Subject: Robot arm for university workshops

Hello,

We fit out workshops and laboratories at universities. They keep asking for one machine that handles boards now and takes other tools later, such as a nozzle for printing concrete. Please design a six-axis robot arm with a vacuum gripper, on a wheeled cabinet that holds its controls. We expect to take 200 a year.

The arm must carry 6 kg, gripper included. The boards are faced chipboard, up to 600 × 410 mm and 3 kg. They are lifted level from stands 500 mm above the floor. The wrist must reach at least 1,300 mm from the axis on which the arm turns, and repeat within ±0.1 mm. A quarter turn at full reach may take 1 s where we can fix the machine to the floor, and 3 s where it just stands there.

Tools mount to ISO 9409-1-31.5-4-M5, and a 14 mm hose must be able to pass straight through that mounting. Our feed unit bolts on near the elbow, by four M6 screws on 48 × 47 mm.

The machine has to roll through a doorway of 900 × 2,000 mm and weigh no more than 350 kg. The rooms are dusty, with the odd drip. They have 220 V single phase, good for 3 kW, and no compressed air. A board must stay held in an emergency stop and when the mains fails. ISO 10218-1 and IEC 60204-1 apply, and our guards must connect to the stop circuit.

We can pay up to €28,000 each. The maker will be an ordinary machine builder that turns, mills, welds and assembles, with the usual suppliers for sheet metal, castings, forgings, extrusions, plastics, rubber, gears, electronics and coating.

Regards

# The design

**What the arm has to hold**

1. **Links.** The upper arm is 600 mm. The forearm axis lies 200 mm in front of the elbow axis, and the wrist 670 mm along it. Reach is 150 + 600 + √(200² + 670²) = 1,449 mm. With no offset, the elbow motor would block the way for leads along the forearm axis. The elbow box reaches 72 mm forward and the roll housing 78 mm back, so about 150 mm is the least that keeps them apart.

2. **Torques.** I take the links at 20, 17, 7 and 1.5 kg (estimates), and all 6 kg at the cup lips, 261 mm from the J5 axis.
   - J1: inertia at full reach is about 45 kg m². The peak of 570 N m gives 12.7 rad/s²; I count on 12.
   - J2: about 350 N m level at full reach, against 410 rated. The 1.5 kW motor gives 4.9 × 121 = 593 N m before losses, so the reducer sets the limit. The brake holds 8 × 121 = 968 N m.
   - J3: about 110 N m, against 167.
   - J4 and J5: 6 × 9.81 × 0.261 + 0.6 = 16 N m, against 39 and 18. J5 is the tightest axis.
   - J6: 11 N m rated. A 3 kg board held 50 mm off centre needs 1.5 N m.

3. **Gear units.** Repeatability calls for little backlash. J1 to J3 get cycloidal reducers and J4 to J6 strain-wave units, all bought with their main bearings. Developing our own would not pay at 200 a year.

**Standing free or bolted down**

4. **Cabinet as foot.** A separate control cabinet would leave the arm on a light trolley. Here the controls are ballast, and the 12 mm steel floor adds about 45 kg low down. The 12 mm top takes the M12 foot bolts in its own thread.

5. **Two speed limits.** Four M12 threads in the floor take the site's brackets. The controller allows full speed only while a loop wired through those brackets is closed. Otherwise J1 is held to 50°/s, and J2 and J3 to 20°/s. In a stop at full reach I then estimate 290 N m still holding the cabinet down; a tipping test must confirm it. If all brakes close at once, as when the mains fails, the rear pads may rise by up to 3 mm, so the test must include that. A controller fault could still tip it, so a safety-rated monitor must read the loop and stop J1 to J3 above these limits; that may call for dearer drives.

**One-sided arm, hollow wrist**

6. **Upper arm on one side.** A fork would need a second cheek and bearing, though the J2 reducer already carries the arm. Six M12 bolts on a 118 mm circle join them. At 50 kN each and friction 0.12 they hold 6 × 50,000 × 0.12 × 0.059 = 2,120 N m, against a peak of 1,030.

7. **J4 motor across the forearm.** An upright motor needs 110 + 30 = 140 mm in a roll housing 120 mm deep. Lying across, it drives through a 2:1 bevel pair.

8. **Wrist motors up in the forearm.** Motors at the wrist would load J2 at its longest lever. Belts of 284 and 246 teeth bring the drive down one side, which leaves the tool axis free. The last unit is hollow, and its lining has a 16 mm bore for the hose.

9. **Stops.** J1 to J3 have solid pins in deep sockets; one pin of each pair has a neck that bends in an overrun and is renewed. At J1's peak the force is 570 / 0.126 = 4.5 kN, 60 mm above a 20 mm neck. That is 345 MPa at the surface, a little above the 305 MPa at which normalised C45 of this thickness starts to yield; the fully plastic moment is still 1.5 times the load's. J2's pin has less in hand: 1,030 / 0.113 = 9.1 kN, 25.5 mm above an 18 mm neck, is 406 MPa, and the factor is 1.28 before the arm's weight adds to the load. It needs quenched and tempered steel or a thicker neck, and its socket a new sum.

**Holding a board without compressed air**

10. **Pump.** An ejector needs compressed air, so a 24 V diaphragm pump and a 0.75 l tank sit in the cabinet. The valve is open to the tank when it has no current, and pump and valve keep their supply in an emergency stop.

11. **Four cups.** An 80 mm cup, counted at 60 mm effective, holds 0.06 N/mm² × 2,827 mm² = 170 N. At the end of a fast ramp a level 3 kg board, 1.45 m out, pulls sideways with 3 × √(17.4² + 14.3²) = 68 N. One cup grips with (170 − 29) × 0.5 = 70 N, which leaves no margin. Two would hold, but the board could tip about the line between them. Four on 320 × 228 mm grip with about 325 N. Each stem has 40 mm of sprung stroke for uneven stacks.

**Leads, hoses and stop circuit**

12. **Leads.** They rise through a 39 mm bore in J1. The J2 and J3 motors lie on their own axes, so the bundle passes both joints in outside loops and runs inside the upper arm between them. Only the four wrist leads pass through J4. The cup tubes run outside the wrist.

13. **Stops and modes.** Stop button, pendant and guard socket each have two channels to a safety relay. It opens the drives' safe-torque-off inputs, drops the contactor and cuts the brake supply. A key switch selects automatic or teach, the latter at 250 mm/s at most. Only the controller keeps that limit, so the speed monitor must watch it too.

**How the pieces are made at 200 a year**

- Turret, upper arm, elbow, forearm, wrist arm and tilting body: sand cast in A356, then milled. The price decides this: the turret from solid would start as a 61 kg block for a piece of about 9 kg. Castings need draft, even walls and machining stock.
- Base: sand-cast iron, whose weight helps the cabinet stand.
- Six shaped covers: moulded ABS, coloured through, with draft and screw wells.
- Flat covers: 3 mm aluminium, laser-cut, with no tool to pay for.
- Cabinet: 40 mm steel tube and laser-cut sheet, welded and coated. The door is folded.
- Shafts, rings, stops and tool flange: turned. The four gears we make ourselves are hobbed.
- Gripper: stainless plate, tube and lugs, welded.
- Bought: motors, reducers, bevel gears, belts, bearings, seals, castors, cups, stems and the electrical units, except two small circuit boards of our own.

**Assembly and service**

1. Weld and coat the cabinet; fit castors, electrics and door.
2. Fit the J1 motor and reducer to the base, and bolt the base down on its two pins.
3. Add the turret, J2 reducer, upper arm and J2 motor.
4. Build J4 into the elbow and shim its bevel pair. Bolt the elbow on and fit the J3 motor.
5. Add forearm, wrist arm, J5 unit and the bench-built tilting body.
6. Fit the wrist motors and plug bracket. Lay on the belts and draw each motor back in its slots.
7. Thread the harness, fill grease and close the covers. Set the axes at their zero holes, then fit the gripper, whose pin takes up one of them.

The J1 motor comes out downward through a hatch in the cabinet top. The wrist motors unplug under the forearm cover.

**Check against the brief**

- 6 kg: drive torques suffice; the castings are to be load-tested.
- Boards: met. The gripper weighs about 2.3 kg, so 5.3 kg with the heaviest board.
- Reach: met, 1,449 mm.
- Low stands: met; with the upper arm level and the forearm plumb, the lips hang 1,190 − 670 − 261 = 259 mm above the floor.
- ±0.1 mm: to be tested.
- Quarter turn: 0.50 + 0.26 = 0.76 s fixed, 1.8 + 0.56 = 2.4 s free; to be tested.
- Tool mounting and hose: met, 16 mm at the narrowest.
- Feed unit: screw pattern met, M6 on 48 × 47 mm. Its mass has to be asked of you, as J2's torque and the tipping estimate leave it out.
- Doorway: met, about 760 mm wide with the pendant taken off and the guard plug pulled, and about 1.5 m high with the arm folded forward.
- Mass: about 300 kg estimated; to be weighed.
- 220 V, 3 kW: to be tested. The motor ratings add up to 3.5 kW, so the controller caps the drives' total draw at 2.7 kW. With 180 W for the 24 V supply and 100 W for the drives' own electronics (estimates) the whole machine takes 2.98 kW. J1's fast ramp ends at 45 × 12 × 3.14 = 1,700 W, and keeps its time if 63% of the draw reaches the joint. Moves of several axes at once may become slower; the heaviest cycle must be measured. The cap counts watts only, and rectifiers draw extra current: whether the 16 A breaker bears it or a mains choke is needed has to be worked out.
- No compressed air: met.
- Board held: met in a stop, by the circuit; not yet met when the mains fails. The tank then holds it; for how long is to be tested. Once the tank has leaked down the board falls, so a 24 V battery must feed the pump, the valve and the controller that switches them, but not the brakes, until someone has taken the board off. Its size depends on the leak, and the brakes' feed, which branches off the pump's, has to be parted from it.
- Dust and drips: not yet met, and to be tested. Fan openings have filters, the cable slot is sealed, and a foam strip on the turret lid's edge closes the 1 mm slit that would stay open beside it. But the door has no seal and leaves 4.5 mm open at each side. It needs rubber lips that lap over the gap all round, as the posts have no ledge for a seal to press on. The hinge side has yet to be worked out: there a lip on the door would swing into the post, and one on the post stands in the open door's way.
- Standards and guards: the guard socket is there, but the standards are not yet met, as nothing safety-rated watches the two speed limits or the teaching speed. Conformity is to be assessed once the monitor is in.
- 200 a year: met by the choice of processes.
- €28,000: not costed; quotes for castings and bought units must be added up before release. Castings, flat laser-cut covers and bought gear units serve it.

Limits that stay open: past about 100° of J5, or 85° with J6 turned, this gripper can meet the forearm. With the base turned, the upper arm can meet the cabinet's edge before 135°. The controller's model of arm, gripper and cabinet guards both. The cup tubes limit J6 to ±150°, and the wrist has no hard stops. The risk assessment must settle whether the monitor has to watch these positions as well.

**What comes next**

The model that follows has no speed monitor, no battery for the pump and no lips on its door. All five steps hold up its release.

1. Choose the speed monitor, then do the tipping test, also with a runaway joint that the monitor has to stop.
2. Measure how fast the tank leaks, size the battery, and part the brakes' feed from the pump's.
3. Draw the door's lips, and try all the seals with dust and water.
4. Measure the heaviest cycle under the power cap.
5. Strengthen J2's stop pin, load-test the castings and add up the cost.

design.py (build123d, millimetres) builds the pieces and their assembly, and ends with product, the parts list, where each made piece names the folder of its shop programs. Its other words: bodies: what moves as one, the first standing still; joins: how the copies of a body hold; joints: a tree, each at 0 in the pose drawn; stops: copies that meet at the end of a range; couples: gears, screws, belts and cables; springs: their two ends; cables: drawn only; order: each copy with the way it comes from, and how far; show: about six seconds of the product at work; yearly: how many are made in a year; spec: the ratings, loads, sizes and flows of such a product; drives: what moves each axis; tools: tool points with their payload; tolerances: datums, sizes and fits that matter, by piece. Part 1 of 6:

FILE: design.py
"""Six-axis hollow-wrist arm with a four-cup vacuum gripper, on a wheeled cabinet."""
import functools
import math

from build123d import *


# ======================================================================
# Skeleton
# ======================================================================
TABLE = 750  # top of the cabinet
SHOULDER_OUT, SHOULDER_UP = 150, 440
UPPER_ARM, ELBOW_OFFSET, FOREARM, WRIST = 600, 200, 670, 83
LEAN, SPLAY, TWIST = 71, 3, -4  # upper arm from upright, forearm from plumb, gripper about its axis

BASE = Pos(0, 0, TABLE)
ARM = BASE * Pos(0, -SHOULDER_OUT, SHOULDER_UP) * Rot(LEAN, 0, 0)
ELBOW = ARM * Pos(0, 0, UPPER_ARM) * Rot(-LEAN - SPLAY, 0, 0)
FORE = ELBOW * Pos(0, -ELBOW_OFFSET, 0)
HAND = FORE * Pos(0, 0, -FOREARM)
TILT = HAND * Rot(SPLAY, 0, 0)
TOOL = TILT * Pos(0, 0, -WRIST) * Rot(0, 0, TWIST)

# ======================================================================
# Bought drives
# ======================================================================
# AC servos: frame, body length, flange thickness, pilot, bolt circle, screw, shaft diameter and length
SERVO_1500 = dict(frame=100, length=186, flange=10, pilot=95, pcd=115, m=8, shaft=19, out=45)
SERVO_750 = dict(frame=80, length=145, flange=8, pilot=70, pcd=90, m=6, shaft=19, out=35)
SERVO_200 = dict(frame=60, length=110, flange=7, pilot=50, pcd=70, m=5, shaft=14, out=30)
SERVO_150 = dict(frame=40, length=115, flange=6, pilot=30, pcd=46, m=4, shaft=8, out=25, pigtails=True)
# Cycloidal reducers, heights from the carrier's end that faces the motor: carrier, case body, case flange and their screws
CYCLO_40 = dict(carrier=138, length=73, body=160, ends=(8, 66), od=190, flange=(22, 46), pcd=175, m=8, bolt_pcd=118, bolt=12, spread=24, tip=20)
CYCLO_20 = dict(carrier=108, length=65, body=124, ends=(6, 59), od=145, flange=(32, 49), pcd=135, m=6, bolt_pcd=88, bolt=8, spread=22, tip=17)
CYCLO_50 = dict(pilot=182, od=222, pcd=206, carrier=176, flange=39, length=52, sleeve=76, bore=52, gear_pcd=64, tube_pcd=59)
# Hollow strain-wave units, heights from the flange's seat
WAVE_25 = dict(od=115, flange=9, pcd=102, count=12, m=4, body=90, depth=27.5, face=23, output=76, out_pcd=57, bore=29, hub=42, end=33.5, in_pcd=35.5, in_count=6)
WAVE_20 = dict(od=90, flange=6, pcd=82, count=8, m=3, body=74, depth=5, face=14, output=66, out_pcd=52, bore=28, hub=42, end=7, in_pcd=35, in_count=4)
# Ball bearings: bore, inner ring, outside, width
BEARING_686, BEARING_688, BEARING_6704, BEARING_6805 = (6, 8.2, 13, 5), (8, 10.6, 16, 5), (20, 22.4, 27, 4), (25, 28.8, 37, 7)
# The flat size 20 units have no input bearings of their own; each wave generator runs in two, at these heights
J5_INPUT_BEARINGS, J6_INPUT_BEARINGS, PRELOAD_SPRING = (-4, 11.5), (-7, 2), 1
SHIM = 0.5  # behind each bevel gear; the fitter picks 0.2 to 0.8, in steps of 0.05, for backlash and contact pattern

# ======================================================================
# Modelling features
# ======================================================================
UP = (Align.CENTER, Align.CENTER, Align.MIN)
DOWN = (Align.CENTER, Align.CENTER, Align.MAX)
PITCH = {2.5: 0.45, 3: 0.5, 4: 0.7, 5: 0.8, 6: 1, 8: 1.25, 10: 1.5, 12: 1.75, 16: 2}
CLEAR = {2.5: 2.9, 3: 3.4, 4: 4.5, 5: 5.5, 6: 6.6, 8: 9, 10: 11, 12: 13.5, 16: 17.5}
HEAD = {2.5: 4.5, 3: 5.5, 4: 7, 5: 8.5, 6: 10, 8: 13, 10: 16, 12: 18, 16: 24}
EDGE_BREAK = 0.3  # square cut edges that a hand meets are chamfered so much, or the piece is tumbled
CUTS = []  # the machined features of the piece that was built last


def on(way, x=0, y=0, z=0):
    """A work plane that looks along way; its u, v are the other two axes in the order x, y, z, up to their sign."""
    normal = {"+X": (1, 0, 0), "-X": (-1, 0, 0), "+Y": (0, 1, 0), "-Y": (0, -1, 0), "+Z": (0, 0, 1), "-Z": (0, 0, -1)}[way]
    across = {"+X": (0, 1, 0), "-X": (0, -1, 0), "+Y": (-1, 0, 0)}.get(way, (1, 0, 0))
    return Plane((x, y, z), x_dir=across, z_dir=normal)


def polar(r, angle):
    return r * math.cos(math.radians(angle)), r * math.sin(math.radians(angle))


def ring(pcd, count, start=0):
    return [polar(pcd / 2, start + 360 * k / count) for k in range(count)]


def grid(du, dv, u=0, v=0):
    return [(u - du / 2, v - dv / 2), (u + du / 2, v - dv / 2), (u + du / 2, v + dv / 2), (u - du / 2, v + dv / 2)]


def oblong(u0, u1, v0, v1, r):
    return [(u0, v0, r), (u1, v0, r), (u1, v1, r), (u0, v1, r)]


def outline(corners):
    """A closed wire through corners (u, v, radius), or a circle of that diameter."""
    if not isinstance(corners, list):
        return Wire.make_circle(corners / 2)
    bends = []
    for k, corner in enumerate(corners):
        a, p, b = (Vector(*c[:2]) for c in (corners[k - 1], corner, corners[(k + 1) % len(corners)]))
        r, da, db = (*corner, 0)[2], (a - p).normalized(), (b - p).normalized()
        half = math.radians(da.get_angle(db)) / 2
        bends.append((p + da * r / math.tan(half), p + (da + db).normalized() * (r / math.sin(half) - r), p + db * r / math.tan(half)))
    edges = []
    for (a, m, b), (c, _, _) in zip(bends, bends[1:] + bends[:1]):
        if (a - b).length > 1e-6:
            edges.append(Edge.make_three_point_arc(a, m, b))
        if (b - c).length > 1e-6:
            edges.append(Edge.make_line(b, c))
    return Wire(edges)


def inset(corners, d):
    """The counter-clockwise outline with each side moved in by d."""
    out = []
    for k, corner in enumerate(corners):
        a, p, b = (Vector(*c[:2]) for c in (corners[k - 1], corner, corners[(k + 1) % len(corners)]))
        n1, n2 = (Vector(-w.Y, w.X).normalized() for w in (p - a, b - p))
        q, r = p + (n1 + n2) * (d / (1 + n1.dot(n2))), (*corner, 0)[2]
        out.append((q.X, q.Y, r and max(2, r - math.copysign(1, n1.cross(n2).Z) * d)))
    return out


def lozenge(x0, x1, w, r0, r1):
    """A rounded section that leans in by 1.5 degrees on both sides of the parting at v = 0."""
    d = 0.026 * w
    return [(x0 + d, -w, r0), (x1 - d, -w, r1), (x1, 0), (x1 - d, w, r1), (x0 + d, w, r0), (x0, 0)]


def octagon(half, corner, r):
    flat = half - corner
    return [(u, v, r) for u, v in ((-flat, -half), (flat, -half), (half, -flat), (half, flat), (flat, half), (-flat, half), (-half, flat), (-half, -flat))]


def prism(plane, corners, low, high):
    return Solid.extrude(plane.offset(low) * Face(outline(corners)), plane.z_dir * (high - low))


def lofted(plane, sections, ruled=True):
    """A solid through sections (height above the plane, corners)."""
    return Solid.make_loft([plane.offset(h) * outline(corners) for h, corners in sections], ruled)


def drafted(plane, corners, low, high):
    """A prism across the parting plane, with 1.5 degrees of draft to each side."""
    return lofted(plane, [(low, inset(corners, -0.026 * low)), (0, corners), (high, inset(corners, 0.026 * high))])


def trimmed(solid, parting, u0, u1, v0, v1):
    """Machining stock that reaches so far in the parting plane, and has draft to each side."""
    return solid & drafted(on(parting), oblong(u0, u1, v0, v1, 0), -170, 170)


def flared(plane, corners):
    """A recess across the parting plane, that widens by 1.5 degrees to each side."""
    return lofted(plane, [(-70, inset(corners, -1.8)), (0, corners), (70, inset(corners, -1.8))])


def revolved(profile, plane=Plane.XY):
    """A solid of revolution from corners (radius, height[, fillet])."""
    return plane * Solid.revolve(Plane.XZ * Face(outline(list(profile))), 360, Axis.Z)


def cut(kind, name, plane, tools, **sizes):
    CUTS.append(dict(kind=kind, name=name, plane=plane, **sizes))
    add(tools, mode=Mode.SUBTRACT)


def face(name, plane, corners, stock):
    """A machined face: all that stands on the plane inside the outline goes."""
    cut("face", name, plane, prism(plane, corners, 0, stock), corners=corners, top=stock, depth=0)


def pocket(name, plane, corners, depth, top=0):
    cut("pocket", name, plane, prism(plane, corners, -depth, top), corners=corners, top=top, depth=depth)


def bore(name, plane, d, depth, lead=0.5, fit=True):
    """A round seat with its lead-in."""
    mouth = [(d / 2, -lead), (d / 2 + lead, 0)] if lead else [(d / 2, 0)]
    cut("bore", name, plane, revolved([(0, -depth), (d / 2, -depth), *mouth, (0, 0)], plane), d=d, depth=depth, lead=lead, fit=fit)


def back_face(name, plane, d, stock, pilot=0, lead=1):
    """A round face on the far side of a wall, cut through the bore in it; a pilot of that diameter gets its lead-in on this side."""
    mouth = [(pilot / 2 + lead, 0), (pilot / 2, lead), (0, lead)] if pilot else [(0, 0)]
    cut("back face", name, plane, revolved([(0, -stock), (d / 2, -stock), (d / 2, 0), *mouth], plane), d=d, depth=stock, pilot=pilot, lead=lead)


def planes_at(plane, points):
    return [Plane(plane.from_local_coords(p), plane.x_dir, plane.z_dir) for p in points]


def copies(plane, points, profile):
    return [revolved(profile, place) for place in planes_at(plane, points)]


def drill(name, plane, points, d, depth, sunk=0, flat=False, top=0):
    """Drilled holes; sunk is the diameter of a countersink, top what stands above the plane."""
    mouth = [(d / 2, (d - sunk) / 2), (sunk / 2, 0)] if sunk else [(d / 2, top)]
    cut("drill", name, plane, copies(plane, points, [(0, -depth - (0 if flat else 0.3 * d)), (d / 2, -depth), *mouth, (0, top)]), points=points, d=d, depth=depth, sunk=sunk, flat=flat, top=top)


def ream(name, plane, points, d, depth, runout=1):
    """Reamed holes; the drill goes on by the run-out."""
    core, floor = (round(d - (0.1 if d <= 4 else 0.2), 1) if d < 13 else round(d) - 0.25) / 2, depth + runout
    end = [(0, -floor - 0.6 * core), (core, -floor), *[(core, -depth)] * (runout > 0)]
    cut("ream", name, plane, copies(plane, points, [*end, (d / 2, -depth), (d / 2, 0), (0, 0)]), points=points, d=d, depth=depth, core=2 * core, floor=floor)


def zero_hole(plane):
    """Each joint has one on both of its links; a gauge with two pins enters them only at the joint's mastering angle"""
    ream("zero hole", plane, [(0, 0)], 4, 6, runout=0)


def tap(name, plane, points, m, depth, pitch=None):
    pitch = pitch or PITCH[m]
    core, floor = round((m - pitch) * 20) / 40, depth + 2 * pitch
    cut("tap", name, plane, copies(plane, points, [(0, -floor - 0.6 * core), (core, -floor), (core, -depth), (m / 2, -depth), (m / 2, 0), (0, 0)]), points=points, d=m, depth=depth, pitch=pitch, core=2 * core, floor=floor)


def turned(*corners):
    """The lathe's profile: corners (radius, height[, chamfer]), counter-clockwise from the bore's lower end."""
    profile = []
    for k, corner in enumerate(corners):
        a, p, b = (Vector(*c[:2]) for c in (corners[k - 1], corner, corners[(k + 1) % len(corners)]))
        profile += [tuple(p + (q - p).normalized() * corner[2])[:2] for q in (a, b)] if len(corner) > 2 else [corner]
    CUTS.append(dict(kind="profile", name="profile", plane=Plane.XY, profile=profile))
    with BuildSketch(Plane.XZ) as section:
        Polygon(*profile, align=None)
    revolve(section.sketch, Axis.Z)


def turned_round(*corners):
    """The same, with corners (radius, height[, fillet])."""
    CUTS.append(dict(kind="profile", name="profile", plane=Plane.XY, profile=list(corners)))
    add(revolved(corners))


def ring_groove(name, d, root, low, high):
    cut("groove", name, Plane.XY, revolved([(root / 2, low), (d / 2, low), (d / 2, high), (root / 2, high)]), d=d, root=root, low=low, high=high)


# ======================================================================
# Base: origin on J1, in the cabinet's top
# ======================================================================
FOOT, FOOT_BOLTS = oblong(-170, 170, -160, 160, 10), grid(290, 270)
BASE_TOP, J1_MOTOR_SEAT, J1_FLOOR, J1_SEAL_SEAT = 238, 182, 197, 188.5
J1_MODULE, J1_PINION, J1_WHEEL, J1_GEARS, J1_FACE = 1.5, 26, 80, 203, 14
J1_CENTRES = J1_MODULE * (J1_PINION + J1_WHEEL) / 2
J1_CASE_SCREWS = ring(CYCLO_50["pcd"], 8, 22.5)
# Hard stops are solid pins in deep sockets. At each joint one has a neck, which bears the drive's peak torque, bends in an overrun
# at full speed before any socket yields, and is then renewed: by 24 mm at 10 kN (J1), 7 mm at 16 kN (J2), 3 mm at 12 kN (J3)
J1_PIN, J2_PIN, J3_PIN, STOP_SOCKET = dict(spigot=22, neck=20), dict(spigot=26, neck=18), dict(spigot=20, neck=16), 35
DOG, STUD = dict(spigot=18, deep=46, length=40), dict(spigot=20, head=28, length=25)
J1_POST, J1_SEAL = (0, 126), (45, 62, 8)  # the stop, and a DIN 3760 seal
BASE_CEILING, BASE_CLIPS = on("-Z", z=J1_MOTOR_SEAT), [(60, -20), (-60, -20)]  # the harness's clips, over the motor hatch
FOOT_PINS, FOOT_PIN = [(-152, 0), (152, 0)], (8, 20)  # they clock the base on the cabinet
FOOT_SHANKS = (FOOT_PIN[0], 10)  # the diamond pin's shank is wider than its head, so it cannot drop into the cabinet
PIN_PRESS, PIN_PLAY = 0.02, 0.03  # a dowel's hole in the piece that keeps it, and in the one that slips over it
FIXTURE_HOLES = [(-159, -104), (-159, 104), (118, 146)]  # they hold the foot on the mill
SIDE_PORT, SIDE_SCREWS = on("+X", 143.5, 20, 122), ring(72, 4, 45)
PANEL, PANEL_SCREWS = on("+Y", 0, 152, 105), grid(150, 104)
J1_FILLER, J1_DRAIN = on("-X", -110, 0, 216), on("+Y", 0, 146, 193)


@functools.cache
def base_mould():
    foot = lofted(Plane.XY, [(-3, FOOT), (22, inset(FOOT, 0.6)), (25, inset(FOOT, 3.5))])
    body = lofted(Plane.XY, [(20, octagon(152, 56, 9)), (30, octagon(148, 55, 6)), (186, octagon(145, 54, 6)), (205, octagon(131, 49, 6))])
    neck = revolved([(0, 200), (113, 200), (112, BASE_TOP + 3), (0, BASE_TOP + 3)])
    rows = [(186, oblong(-165, 165, -52, 52, 6)), (206, oblong(-152, 152, -46, 46, 6)), (BASE_TOP - 2, oblong(-114, 114, -26, 26, 6))]
    buttresses = [lofted(Plane.XY.rotated((0, 0, a)), rows) & lofted(Plane.XY, [(180, square(144.7, 0)), (BASE_TOP, square(143.2, 0))]) for a in (45, 135)]
    boss = lofted(on("+Z", *J1_POST), [(z, [(-w, -30), (w, -30), (w, w - 1.5, 12), (-w, w - 1.5, 12)]) for z, w in ((170, 27), (BASE_TOP + 3, 25))])
    panel = lofted(Plane.XY, [(20, oblong(-91, 91, 120, 157.4, 3)), (172, oblong(-88, 88, 123, 154.5, 3))])
    room = lofted(Plane.XY, [(-35, octagon(137, 51, 6)), (-3, octagon(138, 51, 6)), (171, octagon(135, 50, 6)), (J1_MOTOR_SEAT - 3, octagon(127, 48, 6))])
    chamber = revolved([(0, 170), (22, 170), (22, J1_FLOOR + 3), (64, J1_FLOOR + 3), (64, 224), (87, 224), (87, BASE_TOP + 3), (85, 270), (0, 270)])
    return foot.fuse(body, neck, *buttresses, boss, panel), [room.fuse(chamber)]


def casting(mould):
    """The raw casting: its skin, less its cores."""
    skin, cores = mould()
    add(skin)
    add(cores, mode=Mode.SUBTRACT)


def grease_port(plane, depth):
    """M10 x 1 for a DIN 908 plug on a copper ring, and the way from it to the gears."""
    drill("plug seat", plane.offset(10), [(0, 0)], 16, 10, flat=True)
    tap("grease plug", plane, [(0, 0)], 10, 10, 1)
    drill("grease way", plane, [(0, 0)], 8, depth)


def stop_sockets(plane, points, pin):
    for mouth in planes_at(plane, points):
        bore("stop socket", mouth, pin["spigot"], STOP_SOCKET)


def make_base():
    top, motor = on("+Z", z=BASE_TOP), on("-Z", 0, J1_CENTRES, J1_MOTOR_SEAT)
    with BuildPart() as base:
        casting(base_mould)
        face("foot", on("-Z"), inset(FOOT, -15), 4)
        drill("foot bolts", on("-Z"), FOOT_BOLTS, CLEAR[12], 26)
        drill("fixture holes", on("-Z"), [(x, -y) for x, y in FIXTURE_HOLES], 6.6, 26)
        for place, shank in zip(FOOT_PINS, FOOT_SHANKS):
            ream("foot pin", on("-Z"), [place], shank - PIN_PRESS, FOOT_PIN[1] / 2)
        face("motor seat", motor, oblong(-43, 43, -43, 43, 8), 4)
        bore("motor pilot", motor, SERVO_750["pilot"], 4)
        bore("pinion room", motor.offset(-4), 46, 36, 0, False)
        tap("motor screws", motor, ring(SERVO_750["pcd"], 4, 45), 6, 10)
        for u, v in BASE_CLIPS:
            face("clip seat", BASE_CEILING, oblong(*sorted((0.8 * u, 1.55 * u)), v - 12, v + 12, 8), 4)
        tap("clip screws", BASE_CEILING, BASE_CLIPS, 5, 10)
        face("reducer face", top, 310, 4)
        bore("reducer pilot", top, CYCLO_50["pilot"], 17)
        bore("gear chamber", top.offset(-17), 134, BASE_TOP - 17 - J1_FLOOR, 0, False)
        bore("seal seat", on("+Z", z=J1_FLOOR), J1_SEAL[1], J1_FLOOR - J1_SEAL_SEAT)
        bore("tube way", on("+Z", z=J1_SEAL_SEAT), 50, 11, 0, False)
        tap("reducer screws", top, J1_CASE_SCREWS, 8, 17)
        stop_sockets(top, [J1_POST], J1_PIN)
        drill("bolt seats", on("+Z", z=26), FOOT_BOLTS, 20, 3, flat=True)
        drill("fixture hole mouths", on("+Z", z=25), FIXTURE_HOLES, 6.6, 2, sunk=7.6)
        face("side cover seat", SIDE_PORT, 92, 6)
        bore("side port", SIDE_PORT, 56, 11, 0, False)
        tap("side cover screws", SIDE_PORT, SIDE_SCREWS, 5, 11)
        face("panel seat", PANEL, oblong(-104, 104, -63, 79, 11), 6)
        pocket("panel window", PANEL, oblong(-70, 70, -48, 48, 11), 19)
        tap("panel screws", PANEL, PANEL_SCREWS, 5, 10)
        grease_port(J1_FILLER, 45)
        grease_port(J1_DRAIN, 46)
        zero_hole(on("-X", -113, 0, 231))
    return base.part


def make_side_cover():
    with BuildPart() as cover:
        turned((0, 0), (44, 0, 0.5), (44, 14, 2.5), (24, 14), (24, 17, 1.5), (0, 17))
        drill("screws", on("+Z", z=14), SIDE_SCREWS, CLEAR[5], 15)
        drill("heads", on("+Z", z=14), SIDE_SCREWS, 10, 6, flat=True)
    return cover.part


# ======================================================================
# Turret: origin as the base's
# ======================================================================
TURRET_FOOT, TURRET_FLOOR, TURRET_LID = 287, 320, 445
J1_OUTPUT = BASE_TOP + CYCLO_50["length"]
J1_BOLTS = [polar(58, a + b) for a in (90, 210, 330) for b in (-12, 12)]
J2_FACE, J2_MOTOR_SEAT, TURRET_END = -90, -50, 163
J2_SEAT = J2_FACE + CYCLO_40["flange"][0]
J2_STOP_RADIUS = 113  # the stops meet 97 degrees behind and 137 before upright; with the base turned, the arm can meet the cabinet's edge sooner
J2_POSTS = [polar(J2_STOP_RADIUS, 270 + side * 47) for side in (-1, 1)]
J2_FILLER = on("+Z", -70.5, -SHOULDER_OUT, SHOULDER_UP + 95)
TURRET_BOND = on("-X", -89.5, 20, 390)  # earth strap to the upper arm, above the harness and well over the J1 stop
J1_DOG = on("-Y", 0, -92, 305)
TURRET_GLAND = on("-X", -86, 20, 350)
TURRET_RIB = 28  # it ties the gland's and the earth screw's bosses to the floor, and feeds them in the mould
CLIP_PILLAR = on("+Z", 54, 10, TURRET_FLOOR)  # it holds the J2 motor's leads
SHOULDER_SCREWS = grid(128, 60) + [(0, 64), (0, -64)]
LID_SCREWS = [polar(86, a) for a in (-22, 35, 90, 145, 202)]
GLAND_THREAD = dict(m=32, pitch=1.5)


def j2_plane(way, x):
    return on(way, x, -SHOULDER_OUT, SHOULDER_UP)


def carrier_bolts(unit):
    return [polar(unit["bolt_pcd"] / 2, a + k * unit["spread"]) for a in (90, 270) for k in (-1, 0, 1)]


def case_screws(unit):
    return ring(unit["pcd"], 16, 11.25)


def square(half, r):
    return oblong(-half, half, -half, half, r)


def lid_outline(r, back):
    """The turret's hatch: round, with a straight side against the shoulder housing."""
    return [(-0.86 * r, back, 12), (0.86 * r, back, 12), (r, -8, 60), (r, r, r - 10), (-r, r, r - 10), (-r, -8, 60)]


@functools.cache
def turret_mould():
    axis = j2_plane("+X", 0)
    box = lofted(axis, [(J2_FACE - 3, square(96, 20)), (J2_FACE + 4, square(99, 24)), (0, square(101, 26)), (118, square(98.5, 33))])
    nose = lofted(axis, [(118 + 48 * math.sin(a), square(70.5 + 28 * math.cos(a), 21 + 12 * math.cos(a))) for a in (0, 0.35, 0.7, 1.05, 1.4)], False)
    barrel = trimmed(prism(Plane.XY, 188, 270, 460), "+X", -200, 200, TURRET_FOOT - 4.5, TURRET_LID + 4.5)
    room = lofted(axis, [(J2_MOTOR_SEAT + 3, square(87, 21)), (J2_MOTOR_SEAT + 9, square(93, 21)), (0, square(94, 21)), (120, square(91.5, 27)), (140, square(88.5, 25)), (152, square(76, 19)), (153, square(58, 14)), (200, square(56, 12))])
    motor_way = revolved([(0, -125), (77, -125), (77, -79), (68, -78), (68, J2_SEAT - 1), (44, J2_SEAT - 1), (44, -40), (0, -40)], axis)
    well = revolved([(0, 250), (42, 253), (42, TURRET_FLOOR + 3), (87, TURRET_FLOOR + 3, 6), (87, TURRET_LID - 10, 6), (36, TURRET_LID - 10), (36, 478), (0, 481)])
    bosses = [prism(TURRET_GLAND, 48, -11, 12), prism(TURRET_BOND, 16, -18, 12), prism(on("-X", J2_FACE, -SHOULDER_OUT - J2_POSTS[0][0], SHOULDER_UP + J2_POSTS[0][1]), 32, -42, 0)]
    rib = prism(TURRET_GLAND, oblong(-TURRET_RIB / 2, TURRET_RIB / 2, TURRET_FLOOR - TURRET_GLAND.origin.Z - 12, TURRET_BOND.origin.Z - TURRET_GLAND.origin.Z + 12, 12), -11, 12)
    cove = drafted(on("+X"), [(-55, TURRET_LID - 6), (-36.5, TURRET_LID - 6), (-55, TURRET_LID + 12.5)], -90, 90) & prism(Plane.XY, 187, 270, 470)  # between barrel and housing
    return box.fuse(nose, barrel, cove), [room.fuse(motor_way, well).cut(*bosses, rib)]


def make_turret():
    foot, side, end, lid = on("-Z", z=TURRET_FOOT), j2_plane("-X", J2_FACE), j2_plane("+X", TURRET_END), on("+Z", z=TURRET_LID)
    floor, wall = j2_plane("-X", J2_SEAT + 2), J2_MOTOR_SEAT - J2_SEAT - 2
    with BuildPart() as turret:
        casting(turret_mould)
        face("foot", foot, 220, 6)
        bore("J1 pilot", foot, CYCLO_50["carrier"], J1_OUTPUT - TURRET_FOOT)
        bore("cable way", on("-Z", z=J1_OUTPUT), 90, TURRET_FLOOR - J1_OUTPUT + 4, 0, False)
        back_face("J1 bolt seats", on("-Z", z=TURRET_FLOOR), 138, 5)
        drill("J1 bolts", on("-Z", z=J1_OUTPUT), [(u, -v) for u, v in J1_BOLTS], CLEAR[10], TURRET_FLOOR - J1_OUTPUT + 2)
        face("J2 face", side, square(112, 30), 4)
        bore("J2 pilot", side, CYCLO_40["body"], 15)
        bore("carrier room", side.offset(-15), CYCLO_40["carrier"] + 4, J2_SEAT + 2 - J2_FACE - 15, 0, False)
        bore("motor pilot", floor, SERVO_1500["pilot"], wall + 4)
        back_face("motor seat", j2_plane("-X", J2_MOTOR_SEAT), 144, 5, SERVO_1500["pilot"])
        tap("J2 case screws", side, case_screws(CYCLO_40), 8, 18)
        tap("motor screws", floor, ring(SERVO_1500["pcd"], 4, 45), 8, wall + 3)
        stop_sockets(side, J2_POSTS, STUD)
        face("gland seat", TURRET_GLAND, 46, 9)
        tap("gland", TURRET_GLAND, [(0, 0)], depth=15, **GLAND_THREAD)
        face("bond seat", TURRET_BOND, 20, 7)
        tap("bond screw", TURRET_BOND, [(0, 0)], 6, 12)
        face("cover face", end, square(100, 30), 4)
        tap("cover screws", end, SHOULDER_SCREWS, 4, 13)
        face("lid face", lid, oblong(-110, 110, -48.5, 110, 11), 7)
        pocket("hatch", lid, lid_outline(77, -48), 12)
        tap("lid screws", lid, LID_SCREWS, 4, 9)
        tap("clip pillar", CLIP_PILLAR, [(0, 0)], 5, 10)
        face("dog seat", J1_DOG, 24, 3)
        bore("dog socket", J1_DOG, DOG["spigot"], DOG["deep"] + 3)
        grease_port(J2_FILLER, 25)
        zero_hole(on("-X", -94.5, 0, 297))
        zero_hole(on("-Z", J2_FACE + 7, -SHOULDER_OUT, SHOULDER_UP - 99.5))
    return turret.part


WALL_FILLET, BEVEL_FILLET, BOSS_FILLET = 2, 4, 1.5  # inside the faceted covers


def well(point, r, low, high, toward, draft=0.018):
    """A round well, or one that is open toward that angle; it widens upward by its draft."""
    plane, top = Plane((*point, 0)).rotated((0, 0, toward or 0)), r + draft * (high - low)
    if toward is None:
        return revolved([(0, low), (r, low), (top, high), (0, high)], plane)
    return lofted(plane, [(z, [(-w, -w, w), (20, -w), (20, w), (-w, w, w)]) for z, w in ((low, r), (high, top))])


def blended(room, skin, radius):
    """The room in a shell, with a fillet wherever two of its walls meet at an angle."""
    room, normals = room.solid(), {}
    for wall in room.faces():
        for edge in wall.edges():
            normals.setdefault(edge, []).append(wall.normal_at(edge @ 0.5))
    corners = [edge for edge, n in normals.items() if n[0].get_angle(n[-1]) > 10 and (edge @ 0.5).Z > 0.01 and skin.is_inside(edge @ 0.5)]
    return room.fillet(radius, corners)


def moulded_cover(skin, hollow, screws, seat=3, open_to=None, corner=0):
    """A shell that stands on z = 0, with M4 screws in wells; open_to: for each, the side on which its well breaks out; corner: the radius between its walls."""
    places, top = list(zip(screws, open_to or [None] * len(screws))), skin.bounding_box().max.Z + 1
    outside = skin.cut(*(well(p, 4.25, seat, top, a) for p, a in places))
    CUTS.append(dict(kind="outside", name="outside", plane=Plane.XY, solid=outside))
    add(outside)
    bosses = [well(p, 4.6, -1, top, a, 0.06) if seat > 3 else well(p, 6.5, 0, top, a) for p, a in places]
    add(blended(blended(hollow, skin, corner).cut(*bosses), skin, BOSS_FILLET) if corner else hollow.cut(*bosses), mode=Mode.SUBTRACT)
    add(copies(Plane.XY, screws, [(0, 0), (CLEAR[4] / 2 + 0.01 * seat, 0), (CLEAR[4] / 2, seat), (0, seat)]), mode=Mode.SUBTRACT)


def make_shoulder_cover():
    with BuildPart() as cover:
        skin = lofted(Plane.XY, [(0, square(73, 22)), (4, square(72.93, 22)), (7.5, square(69, 18))])
        moulded_cover(skin, lofted(Plane.XY, [(0, square(69.7, 19)), (2.8, square(69.6, 19)), (4.7, square(67.6, 17))]), SHOULDER_SCREWS)
    return cover.part


def make_turret_lid():
    with BuildPart() as lid:
        add(prism(Plane.XY, lid_outline(93, -47), 0, 3))
        with Locations(*LID_SCREWS):
            Hole(CLEAR[4] / 2)
    return lid.part


def make_lid_strip():
    """Foam, 2 thick as sold, on the lid's straight edge; it is pressed against the shoulder housing."""
    with BuildPart() as strip:
        add(prism(Plane.XY, oblong(-70, 70, -48.5, -47, 0), 0, 3))
    return strip.part


# ======================================================================
# Upper arm: origin on J2, z toward the elbow
# ======================================================================
J3_FACE, J3_SEAT, J3_MOTOR_SEAT = -50, -46, -28
J2_OUTPUT, ARM_BOLT_SEAT = J2_SEAT - CYCLO_40["length"], -158
ARM_LOW, ARM_HIGH = J2_OUTPUT + 5, J3_SEAT - CYCLO_20["flange"][1]  # the heads' inner faces
LOW_CAP, HIGH_CAP, ARM_HATCH = on("-X", -175), on("-X", -122, 0, UPPER_ARM), on("-X", -180, 0, 275)
HIGH_CAP_ANGLES = (40, 160, 280)
LOW_CAP_SCREWS, HIGH_CAP_SCREWS = ring(168, 4, 45), [polar(59, a) for a in HIGH_CAP_ANGLES]
HATCH_SCREWS = grid(88, 250) + [(-44, 0), (44, 0)]
J3_STOP_RADIUS = 88
J2_DOG, J3_DOGS = polar(J2_STOP_RADIUS, 70), [polar(J3_STOP_RADIUS, a) for a in (237, 305)]
ARM_INSIDE, ACCESSORY_HOLES = on("+X", -108), grid(40, 190, 0, 275)
ARM_GLAND = on("+Y", -135, 66, 462)
ARM_BOND = (-20, -151)  # on the hatch's seat
# Grease covers: outside, pilot, the O-ring's cord, and the width and depth of its groove
J2_COVER, J3_COVER = dict(od=140, pilot=88, cord=3, groove=(4, 2.3)), dict(od=64, pilot=32, cord=2, groove=(3, 1.5))
COVER_THICK, COVER_SPIGOT, J3_COVER_SCREWS = 5, 3, ring(50, 3)
# along the arm, outer face, inner face, half width
ARM_ROWS = [(30, -177, -133, 92), (125, -183, -133, 76), (300, -183, -120, 64), (425, -183, -104, 62), (510, -152, -92, 67), (590, -120, -92, 67)]


@functools.cache
def upper_arm_mould():
    low, high = on("+X"), on("+X", z=UPPER_ARM)
    beam = lofted(Plane.XY, [(z, lozenge(x0, x1, w, 12, 10)) for z, x0, x1, w in ARM_ROWS])
    low_head = trimmed(revolved([(0, -180), (99, -180, 10), (99, -125), (0, -125)], low), "-Y", -179.6, ARM_LOW + 4.5, -200, 200)
    high_head = trimmed(revolved([(0, -128), (65, -128), (73, -112, 8), (73, -85), (0, -85)], high), "-Y", -126, ARM_HIGH + 4.5, 400, 800)
    room = lofted(Plane.XY, [(z, lozenge(x0, x1, w, 7, 6)) for z, x0, x1, w in [(130, -171, -139, 68), (300, -171, -127, 57), (420, -171, -112, 52), (500, -148, -101, 54)]])
    window = drafted(on("-Y"), oblong(-215, -160, 160, 390, 8), -35, 35)
    low_core = revolved([(0, -216), (73, -216), (73, ARM_BOLT_SEAT - 2.5, 3), (42, ARM_BOLT_SEAT - 2.5), (42, J2_OUTPUT + 2.5), (64, J2_OUTPUT + 2.5), (64, -102), (0, -102)], low)
    high_core = revolved([(0, -170), (50, -170), (50, -108), (59, -103), (59, -62), (0, -62)], high)
    boss = revolved([(0, -9), (24, -9), (22, 0, 1.5), (0, 0)], ARM_GLAND)
    return beam.fuse(low_head, high_head, boss), [room.fuse(window), trimmed(low_core, "-Y", -215, -103, -200, 200), trimmed(high_core, "-Y", -169, -63, 400, 800)]


def make_upper_arm():
    low, high = on("+X", ARM_LOW), on("+X", ARM_HIGH, 0, UPPER_ARM)
    cover, (groove, depth) = on("-X", ARM_BOLT_SEAT), J2_COVER["groove"]
    with BuildPart() as arm:
        casting(upper_arm_mould)
        tap("accessory holes", ARM_INSIDE, ACCESSORY_HOLES, 8, 33)
        face("J2 face", low, 264, 9)
        bore("J2 pilot", low, CYCLO_40["carrier"] - 4, ARM_LOW - J2_OUTPUT)
        drill("J2 carrier bolts", on("+X", J2_OUTPUT), carrier_bolts(CYCLO_40), CLEAR[12], 21)
        face("cover seat", cover, J2_COVER["od"] + 1, 4)
        bore("O-ring groove", cover, J2_COVER["pilot"] + 2 * groove, depth, 0, False)
        bore("cover pilot", cover.offset(-depth), J2_COVER["pilot"], J2_OUTPUT - ARM_BOLT_SEAT - depth + 0.5, 0)
        stop_sockets(low, [J2_DOG], J2_PIN)
        face("J3 face", high, 230, 6)
        bore("J3 pilot", high, CYCLO_20["body"], 11)
        bore("bolt way", high.offset(-11), 106, 21, 0, False)
        tap("J3 case screws", high, case_screws(CYCLO_20), 6, 15)
        stop_sockets(high, J3_DOGS, J3_PIN)
        face("shoulder cap seat", LOW_CAP, 204, 9)
        tap("shoulder cap screws", LOW_CAP, LOW_CAP_SCREWS, 4, 10)
        face("elbow cap seat", HIGH_CAP, 138, 26)
        tap("elbow cap screws", HIGH_CAP, HIGH_CAP_SCREWS, 4, 9)
        face("hatch seat", ARM_HATCH, oblong(-90, 90, -165, 145, 12), 4)
        tap("hatch screws", ARM_HATCH, HATCH_SCREWS, 4, 12)
        tap("bond screw", ARM_HATCH, [ARM_BOND], 6, 12)
        tap("gland", ARM_GLAND, [(0, 0)], depth=17, **GLAND_THREAD)
        zero_hole(on("-Z", -147, 0, -99.5))
        zero_hole(on("-Y", -103, -73.5, UPPER_ARM))
    return arm.part


def make_grease_cover(size, screws, m):
    """It closes a reducer's far end; the plug in its middle lets the old grease out."""
    pilot, od, top = size["pilot"] / 2 - PLAY, size["od"] / 2, on("+Z", z=COVER_THICK)
    with BuildPart() as cover:
        turned((0, -COVER_SPIGOT), (pilot, -COVER_SPIGOT, 0.4), (pilot, 0), (od, 0, 0.3), (od, COVER_THICK, 0.5), (0, COVER_THICK))
        drill("screws", top, screws, CLEAR[m], COVER_THICK + 1)
        tap("grease plug", top, [(0, 0)], 10, COVER_THICK + COVER_SPIGOT + 2, 1)
    return cover.part


def make_j2_cover():
    """It also spreads the carrier bolts' load on the casting."""
    return make_grease_cover(J2_COVER, carrier_bolts(CYCLO_40), 12)


def make_j3_cover():
    return make_grease_cover(J3_COVER, J3_COVER_SCREWS, 4)


def make_o_ring(size):
    with BuildPart() as seal:
        Torus((size["pilot"] + size["cord"]) / 2, size["cord"] / 2)
    return seal.part


def make_shoulder_cap():
    with BuildPart() as cap:
        moulded_cover(revolved([(0, 0), (92, 0), (91.85, 9, 4), (55, 15, 60), (0, 15)]), revolved([(0, 0), (88.8, 0), (88.6, 6.4, 1.5), (54.7, 12, 57), (0, 12)]), LOW_CAP_SCREWS)
    return cap.part


def make_elbow_cap():
    with BuildPart() as cap:
        skin = revolved([(0, 0), (66, 0), (65.92, 5.5, 5), (22, 41, 25), (0, 41)])
        moulded_cover(skin, revolved([(0, 0), (63, 0), (62.9, 4.1, 2), (20.9, 38, 22), (0, 38)]), HIGH_CAP_SCREWS, open_to=HIGH_CAP_ANGLES)
    return cap.part


HATCH_GLAND = (0, -80)


def make_arm_hatch():
    with BuildPart() as hatch:
        add(prism(Plane.XY, oblong(-51, 51, -133, 133, 10), 0, 3))
        with Locations(*HATCH_SCREWS):
            Hole(CLEAR[4] / 2)
        with Locations(HATCH_GLAND):
            Hole(GLAND_THREAD["m"] / 2 + 0.25)
    return hatch.part


# ======================================================================
# Elbow: origin on J3, -z along the forearm
# ======================================================================
ELBOW_BOX = [(-72, -96, 16), (-30, -96, 22), (63, -42, 22), (63, 61, 22), (-72, 61, 18)]
ELBOW_END, PAD_FACE = 134, -80
ELBOW_SCREWS = [(-62.5, -70), (-62.5, 36), (38, 51.5), (53.5, -26), (-10, -73.5)]
FEEDER_HOLES = [(-13, 34), (-13, 3), (35, 3), (-13, -44), (35, -44)]
ROLL_PLAN = [(-84, -73, 44), (0, -78, 300), (72, -70, 110), (124, -38, 34), (124, 38, 34), (72, 70, 110), (0, 78, 300), (-84, 73, 44)]
ROLL_TOP, ROLL_DECK, J4_SEAT, J4_MOTOR_SEAT, ROLL_END = -89, -116, -209, 82, 160
J4_MODULE, J4_PINION, J4_WHEEL, J4_BACK = 2, 20, 40, 28  # bevel pair, and the wheel's mounting distance
J4_MOTOR_Z = J4_SEAT + WAVE_25["end"] + J4_BACK
ROLL_PAD, ROLL_PAD_HOLES = on("-Y", 0, -ELBOW_OFFSET - 80, -119), grid(50, 44)
ROLL_PLUG = on("-Y", 72, -ELBOW_OFFSET - 62, -162)
TOP_SCREWS = [(-68, -57), (-68, 57), (72, -61), (72, 61), (-77.5, 0), (116, 0)]
CAP_SCREWS, CAP_SEAT_HEIGHT = [(-49.5, 0), (49.5, 0), (0, -52)], 26
ROLL_MIDDLE, TUBE_SCREWS = -168, ring(42, 3, 90)
J3_POST = polar(J3_STOP_RADIUS, -51)
NECK_GLAND = on("-X", -32, -84, -128)
J3_FILLER = on("+Y", -38, 58, -14)
LEAD_HOLE, LEAD_HOLE_D, LEAD_PITCH = on("+Y", 107, 65.2 - ELBOW_OFFSET, -152).rotated((0, 0, -9)), 18, 8  # the J4 motor's plugs pass it


def roll_plane(way, z):
    return on(way, 0, -ELBOW_OFFSET, z)


def roll_arm(w, top, bottom, r):
    return oblong(-ELBOW_OFFSET - w, -ELBOW_OFFSET + w, bottom, top, r)


def pad(plan, y, height):
    """A raised pad on a face that looks along -y."""
    return lofted(on("-Y", y=y), [(-height, inset(plan, -0.45 * height)), (0, plan)])


@functools.cache
def elbow_mould():
    side, plan = on("+X"), roll_plane("+Z", 0)
    box = lofted(side, [(J3_FACE - 3, inset(ELBOW_BOX, 3)), (J3_FACE + 2, inset(ELBOW_BOX, 1)), (0, ELBOW_BOX), (ELBOW_END - 5, inset(ELBOW_BOX, 2.5)), (ELBOW_END + 3, inset(ELBOW_BOX, 6))])
    plinth = lofted(on("-Y"), [(66, [(-30, -94, 8), (56, -94, 8), (56, 26, 20), (-30, 52, 12)]), (76, [(-24, -90, 5), (50, -90, 5), (50, 21, 15), (-24, 44, 8)])])
    pads = [pad(plan, PAD_FACE - 2, 11) for plan in (*(oblong(-21, 43, z - 14, z + 12, 6) for _, z in FEEDER_HOLES[1::2]), oblong(-19, -7, 28, 40, 5.5))]
    pads += [pad(oblong(46, 54, z - 4, z + 4, 3.5), PAD_FACE + 2, 9) for z in (0, -64)]
    neck_side = [(-150, -198, 8), (-108, -198, 24), (-8, -82, 10), (-66, -56, 8), (-88, -92, 16), (-150, -92, 8)]
    neck = drafted(side, neck_side, -34, 54)
    shrunk = [(x + 16 * (x < 0), y * 0.975, r) for x, y, r in ROLL_PLAN]
    barrel = trimmed(lofted(plan, [(J4_SEAT - 5, shrunk), (-152, ROLL_PLAN), (ROLL_TOP + 6, ROLL_PLAN)]), "+X", -400, 0, -300, ROLL_TOP + 5)
    arm = lofted(side, [(20, roll_arm(72, -98, -229.5, 16)), (74, roll_arm(70.5, -103, -228.5, 16)), (ROLL_END + 3, roll_arm(56, -108, -226.5, 22))])
    roll_pad = trimmed(pad([(-36, -148, 7), (0, -149), (36, -148, 7), (36, -92, 7), (0, -91), (-36, -92, 7)], ROLL_PAD.origin.Y - 3, 15), "+X", ROLL_PAD.origin.Y - 2.8, 0, -300, ROLL_TOP + 4.8)
    motor_room = lofted(side, [(J3_MOTOR_SEAT + 3, inset(ELBOW_BOX, 11)), (J3_MOTOR_SEAT + 7, inset(ELBOW_BOX, 7)), (ELBOW_END - 19, inset(ELBOW_BOX, 8.5)), (ELBOW_END - 11, inset(ELBOW_BOX, 14)), (180, inset(ELBOW_BOX, 15.5))])
    motor_way = revolved([(0, -85), (31, -85), (32, -15), (0, -15)], side)
    neck_room = prism(side, [(-120, -190, 5), (-110, -190, 4), (-22, -86, 5), (-50, -70, 5), (-84, -99, 10), (-120, -99, 5)], -24, 46)
    passage = prism(side, oblong(-145, -110, ROLL_DECK + 2, -98.5, 4), -22, 40)
    wiring = [(-71, -61, 32), (0, -65, 280), (74, -54, 20), (74, 54, 20), (0, 65, 280), (-71, 61, 32)]
    wiring_room = lofted(plan, [(ROLL_DECK + 2, wiring), (ROLL_TOP + 3, wiring), (-62, inset(wiring, 1))])
    chamber = [(-66, -65, 36), (0, -70, 280), (62, -62, 20), (62, 62, 20), (0, 70, 280), (-66, 65, 36)]
    gear_room = lofted(plan, [(-190, inset(chamber, 9)), (-184, inset(chamber, 3)), (-152, chamber), (ROLL_DECK - 7, chamber)])
    gear_way = revolved([(0, -225), (42, -225), (42, -180), (0, -180)], plan)
    under = drafted(side, roll_arm(78, J4_SEAT - 2, -250, 2), -72, 76) & prism(on("-Y"), [(-80, -260), (90, -260), (90, -248), (55, J4_SEAT), (-80, J4_SEAT)], 100, 300)
    roll_room = lofted(side, [(J4_MOTOR_SEAT + 3, roll_arm(58, -109, -220, 12)), (120, roll_arm(55, -112, -220, 14)), (146, roll_arm(51, -114, -219, 15)), (151, roll_arm(43, -115, -213, 12)), (195, roll_arm(42, -116, -212, 11))])
    stop_boss = prism(on("-X", J3_FACE, -J3_POST[0], J3_POST[1]), 30, -STOP_SOCKET - 5, 0)
    return box.fuse(plinth, *pads, neck, barrel, arm, roll_pad), [motor_room.fuse(motor_way, neck_room, passage, wiring_room).cut(stop_boss), gear_room.fuse(gear_way, under), roll_room]


def make_elbow():
    side, end, wall = on("-X", J3_FACE), on("+X", ELBOW_END), J3_MOTOR_SEAT - J3_SEAT
    seat, top, deck = roll_plane("-Z", J4_SEAT), roll_plane("+Z", ROLL_TOP), roll_plane("+Z", ROLL_DECK)
    motor, mouth = on("+X", J4_MOTOR_SEAT, -ELBOW_OFFSET, J4_MOTOR_Z), on("+X", ROLL_END, -ELBOW_OFFSET, ROLL_MIDDLE)
    with BuildPart() as elbow:
        casting(elbow_mould)
        face("J3 face", side, oblong(-80, 86, -110, 76, 12), 4)
        bore("J3 pilot", side, CYCLO_20["carrier"], J3_SEAT - J3_FACE)
        bore("J3 motor pilot", on("-X", J3_SEAT), SERVO_750["pilot"], wall + 4)
        back_face("J3 motor seat", on("-X", J3_MOTOR_SEAT), 111, 5, SERVO_750["pilot"])
        tap("carrier bolts", on("-X", J3_SEAT), carrier_bolts(CYCLO_20), 8, wall + 3)
        tap("J3 motor screws", on("-X", J3_SEAT), ring(SERVO_750["pcd"], 4, 45), 6, wall + 2)
        stop_sockets(side, [J3_POST], STUD)
        face("gland seat", NECK_GLAND, 46, 4)
        tap("gland", NECK_GLAND, [(0, 0)], depth=12, **GLAND_THREAD)
        face("end face", end, inset(ELBOW_BOX, -8), 4)
        tap("end cover screws", end, ELBOW_SCREWS, 4, 10)
        face("cap face", mouth, square(75, 12), 4)
        tap("cap screws", mouth, CAP_SCREWS, 4, 11)
        face("J4 motor seat", motor, oblong(-34, 34, -33, 31.5, 7.2), 4)
        bore("J4 motor pilot", motor, SERVO_200["pilot"], 22)
        tap("J4 motor screws", motor, ring(SERVO_200["pcd"], 4, 45), 5, 11)
        face("J4 seat", seat, 141, 24)
        bore("J4 pilot", seat, WAVE_25["body"], 20)
        tap("J4 screws", seat, ring(WAVE_25["pcd"], WAVE_25["count"], 15), 4, 10)
        face("top face", top, oblong(-98, 138, -92, 86, 12), 6)
        tap("top plate screws", top, TOP_SCREWS, 4, 10)
        face("tube seat", deck, 56, 3)
        bore("tube pilot", deck, 32, 8)
        tap("tube screws", deck, TUBE_SCREWS, 3, 8)
        face("feeder pads", on("-Y", y=PAD_FACE), oblong(-32, 54, -66, 48, 8), 3)
        tap("feeder holes", on("-Y", y=PAD_FACE), FEEDER_HOLES, 6, 9)
        face("roll pad", ROLL_PAD, oblong(-50, 50, -44, 44, 12), 3)
        tap("roll pad holes", ROLL_PAD, ROLL_PAD_HOLES, 6, 6)
        grease_port(ROLL_PLUG, 46)
        grease_port(J3_FILLER, 29)
        drill("motor leads", LEAD_HOLE, [(0, 0)], LEAD_HOLE_D, 13, top=2)
        zero_hole(on("+Y", J3_FILLER.origin.X, 62.5, 0))
    return elbow.part


def make_elbow_cover():
    with BuildPart() as cover:
        skin = lofted(Plane.XY, [(0, inset(ELBOW_BOX, 4.5)), (3.5, inset(ELBOW_BOX, 4.6)), (12, inset(ELBOW_BOX, 13))])
        hollow = lofted(Plane.XY, [(0, inset(ELBOW_BOX, 7.4)), (2.3, inset(ELBOW_BOX, 7.5)), (9, inset(ELBOW_BOX, 13.9))])
        moulded_cover(skin, hollow, ELBOW_SCREWS, open_to=(180, 180, 90, 0, 300), corner=BEVEL_FILLET)
    return cover.part


def make_roll_cap():
    facets = lambda w, low, high, c: [(-w + c, low, 6), (w - c, low, 6), (w, low + c, 6), (w, high - c, 6), (w - c, high, 6), (-w + c, high, 6), (-w, high - c, 6), (-w, low + c, 6)]
    foot, waist, shoulder, crown = facets(56, -58.5, 59.5, 11), facets(53.5, -56, 57, 13), facets(45, -48, 50, 14), facets(34, -40, 28, 12)
    with BuildPart() as cap:
        skin = lofted(Plane.XY, [(0, foot), (3, inset(foot, 0.05)), (CAP_SEAT_HEIGHT, waist), (37, shoulder), (45, crown)])
        hollow = lofted(Plane.XY, [(0, inset(foot, 2.8)), (25, inset(waist, 2.9)), (34.8, inset(shoulder, 2)), (42, inset(crown, 1))])
        moulded_cover(skin, hollow, CAP_SCREWS, CAP_SEAT_HEIGHT, (180, 0, 270), corner=WALL_FILLET)
    return cap.part

LEAD_WAY, TOP_PLATE = (56, 38), 3


def make_top_plate():
    with BuildPart() as plate:
        add(prism(Plane.XY, ROLL_PLAN, 0, TOP_PLATE))
        with Locations(*TOP_SCREWS):
            Hole(CLEAR[4] / 2)
        with Locations(LEAD_WAY):
            Hole(RUBBER_GROMMET_HOLE / 2)
    return plate.part


# ======================================================================
# Forearm: origin on J4, level with J3
# ======================================================================
J4_OUTPUT = J4_SEAT - WAVE_25["face"]
J4_SEAL, J4_SEAL_SEAT = (28, 47, 7), J4_OUTPUT - 7.5  # DIN 3760
BELL_D, BELL_SEAT = 42, J4_SEAL_SEAT - 2  # the leads' bell mouth has its flange under the seal
BRACKET, BRACKET_SCREWS = on("-X", -46, 0, -412), [(-16, 0), (16, 0), (-16, -72)]  # the wrist motors' plugs lie under the cover
BRACKET_RIB = (11, 3.5)  # ribs from the floor feed the bracket's bosses: their width, and how far they lie under the seats
FORE_TOP, FORE_ROOF, FORE_END, FORE_LEFT = -230, -244, -533, -104
SEAM_TILT = 8
SEAM = Plane((-55, 0, FORE_ROOF), x_dir=(0, -1, 0), z_dir=(-math.cos(math.radians(SEAM_TILT)), 0, math.sin(math.radians(SEAM_TILT))))
SEAM_FLANGE = (10, 12.5)  # the cover's flange thickens from the roof to the floor, which feeds it
COVER_TOP, COVER_END = -8, -274  # the cover's ends along the seam
COVER_ROWS = [(0, 60.2), (-147, 54.8), (-278, 46.9)]  # its half width there
COVER_SCREWS = [(side * u, v) for u, v in ((51, -36), (47.3, -140), (41, -254)) for side in (1, -1)]
BELT_PITCH, PULLEY_TEETH, J5_BELT, J6_BELT = 3, 40, 284, 246  # teeth
J5_SPAN, J6_SPAN = ((n - PULLEY_TEETH) * BELT_PITCH / 2 for n in (J5_BELT, J6_BELT))
J5_MOTOR, J6_MOTOR = on("-X", -59, 0, J5_SPAN - FOREARM), on("-X", -70, 0, J6_SPAN - FOREARM)
PLATE_SLOTS, PLATE_SCREWS = grid(64, 24), grid(64, 24, 0, -2)  # a motor slides 6 toward the wrist to take its belt, and 2 the other way
MOTOR_SPACER = 10  # under the J5 motor's plate
CHANNEL_D, CHANNEL_LIP, CHANNEL_TOP = 67, 65, -391  # the way along J4 by which a driver reaches the screws under the roof
WRIST_SCREWS, WRIST_PINS, TIGHT_PIN, LOOSE_PIN = grid(44, 64, -64), [(-62, -20), (-62, 20)], 5 - PIN_PRESS, 5 + PIN_PLAY
MANIFOLD, MANIFOLD_SCREWS = on("+Y", -44, 49, -448), [(2, -8), (24, -8)]
# height, right face, half width, radius of the right side
FORE_ROWS = [(FORE_TOP + 4, 61, 61, 56), (-390, 58, 55, 50), (FORE_END - 4, 58, 46, 40)]
SCOOP = [(-28, -560), (90, -560), (90, -381), (-28, -422, 36)]


def forearm_body(wall=0, rows=FORE_ROWS):
    return lofted(Plane.XY, [(z, lozenge(FORE_LEFT + wall, x - wall, w - wall, 10 - wall / 2, r - wall)) for z, x, w, r in rows])


def scoop(wall=0):
    return flared(on("-Y"), inset(SCOOP, -wall))


@functools.cache
def forearm_mould():
    body = forearm_body().cut(scoop())
    rim = [e for e in body.edges() if e.center().Z > FORE_END + 1 and abs(e.center().Y) > 1 and scoop().distance_to(e.position_at(0.3)) < 0.01]
    seam = Plane(SEAM.origin, x_dir=SEAM.y_dir, z_dir=SEAM.x_dir)  # seen from the side
    body = trimmed(body.fillet(5, rim), "-Y", -200, 200, FORE_END - 3.5, FORE_TOP + 3.5).cut(flared(seam, oblong(COVER_END + 4, 40, 4, 70, 0)))
    flange = prism(seam, [(-330, -SEAM_FLANGE[1]), (40, -SEAM_FLANGE[0]), (40, 70), (-330, 70)], -90, 90)
    room = forearm_body(6, [(FORE_ROOF - 2.5, 60, 60, 55), FORE_ROWS[1], (FORE_END + 13, 58, 47, 41)]).cut(scoop(6), flange)
    window = prism(SEAM, [(-34.5, -263, 8), (0, -264), (34.5, -263, 8), (46, -31.2, 8), (0, -30), (-46, -31.2, 8)], -SEAM_FLANGE[1] - 1, 45) & drafted(seam, oblong(-280, 0, -20, 40, 0), -50, 50)
    rails = [prism(seat, oblong(*sorted((25 * s, 70 * s)), -20, 20, 4), -14, 2.5) for seat in (J5_MOTOR, J6_MOTOR) for s in (1, -1)]
    way = revolved([(0, -255), (19, -255), (19, -201), (0, -199)])
    collar = prism(Plane.XY, CHANNEL_D + 12, FORE_END, CHANNEL_TOP)
    channel = revolved([(0, FORE_END - 32), (CHANNEL_D / 2, FORE_END - 30), (CHANNEL_D / 2, CHANNEL_TOP - 6), (CHANNEL_LIP / 2, CHANNEL_TOP - 6), (CHANNEL_LIP / 2, CHANNEL_TOP + 2), (0, CHANNEL_TOP + 2)])
    bosses = [prism(seat, 13, -12, 2.5) for seat in planes_at(BRACKET, BRACKET_SCREWS)]
    width, under = BRACKET_RIB
    ribs = [prism(BRACKET, oblong(u - width / 2, u + width / 2, FORE_END - BRACKET.origin.Z, 0, 0), -14, -under) for u, _ in BRACKET_SCREWS[:2]]
    return body, [room.fuse(window, way).cut(*rails, collar, *bosses, *ribs, prism(MANIFOLD, oblong(-20, 40, -16, 0, 4), -12, 2)).fuse(channel)]
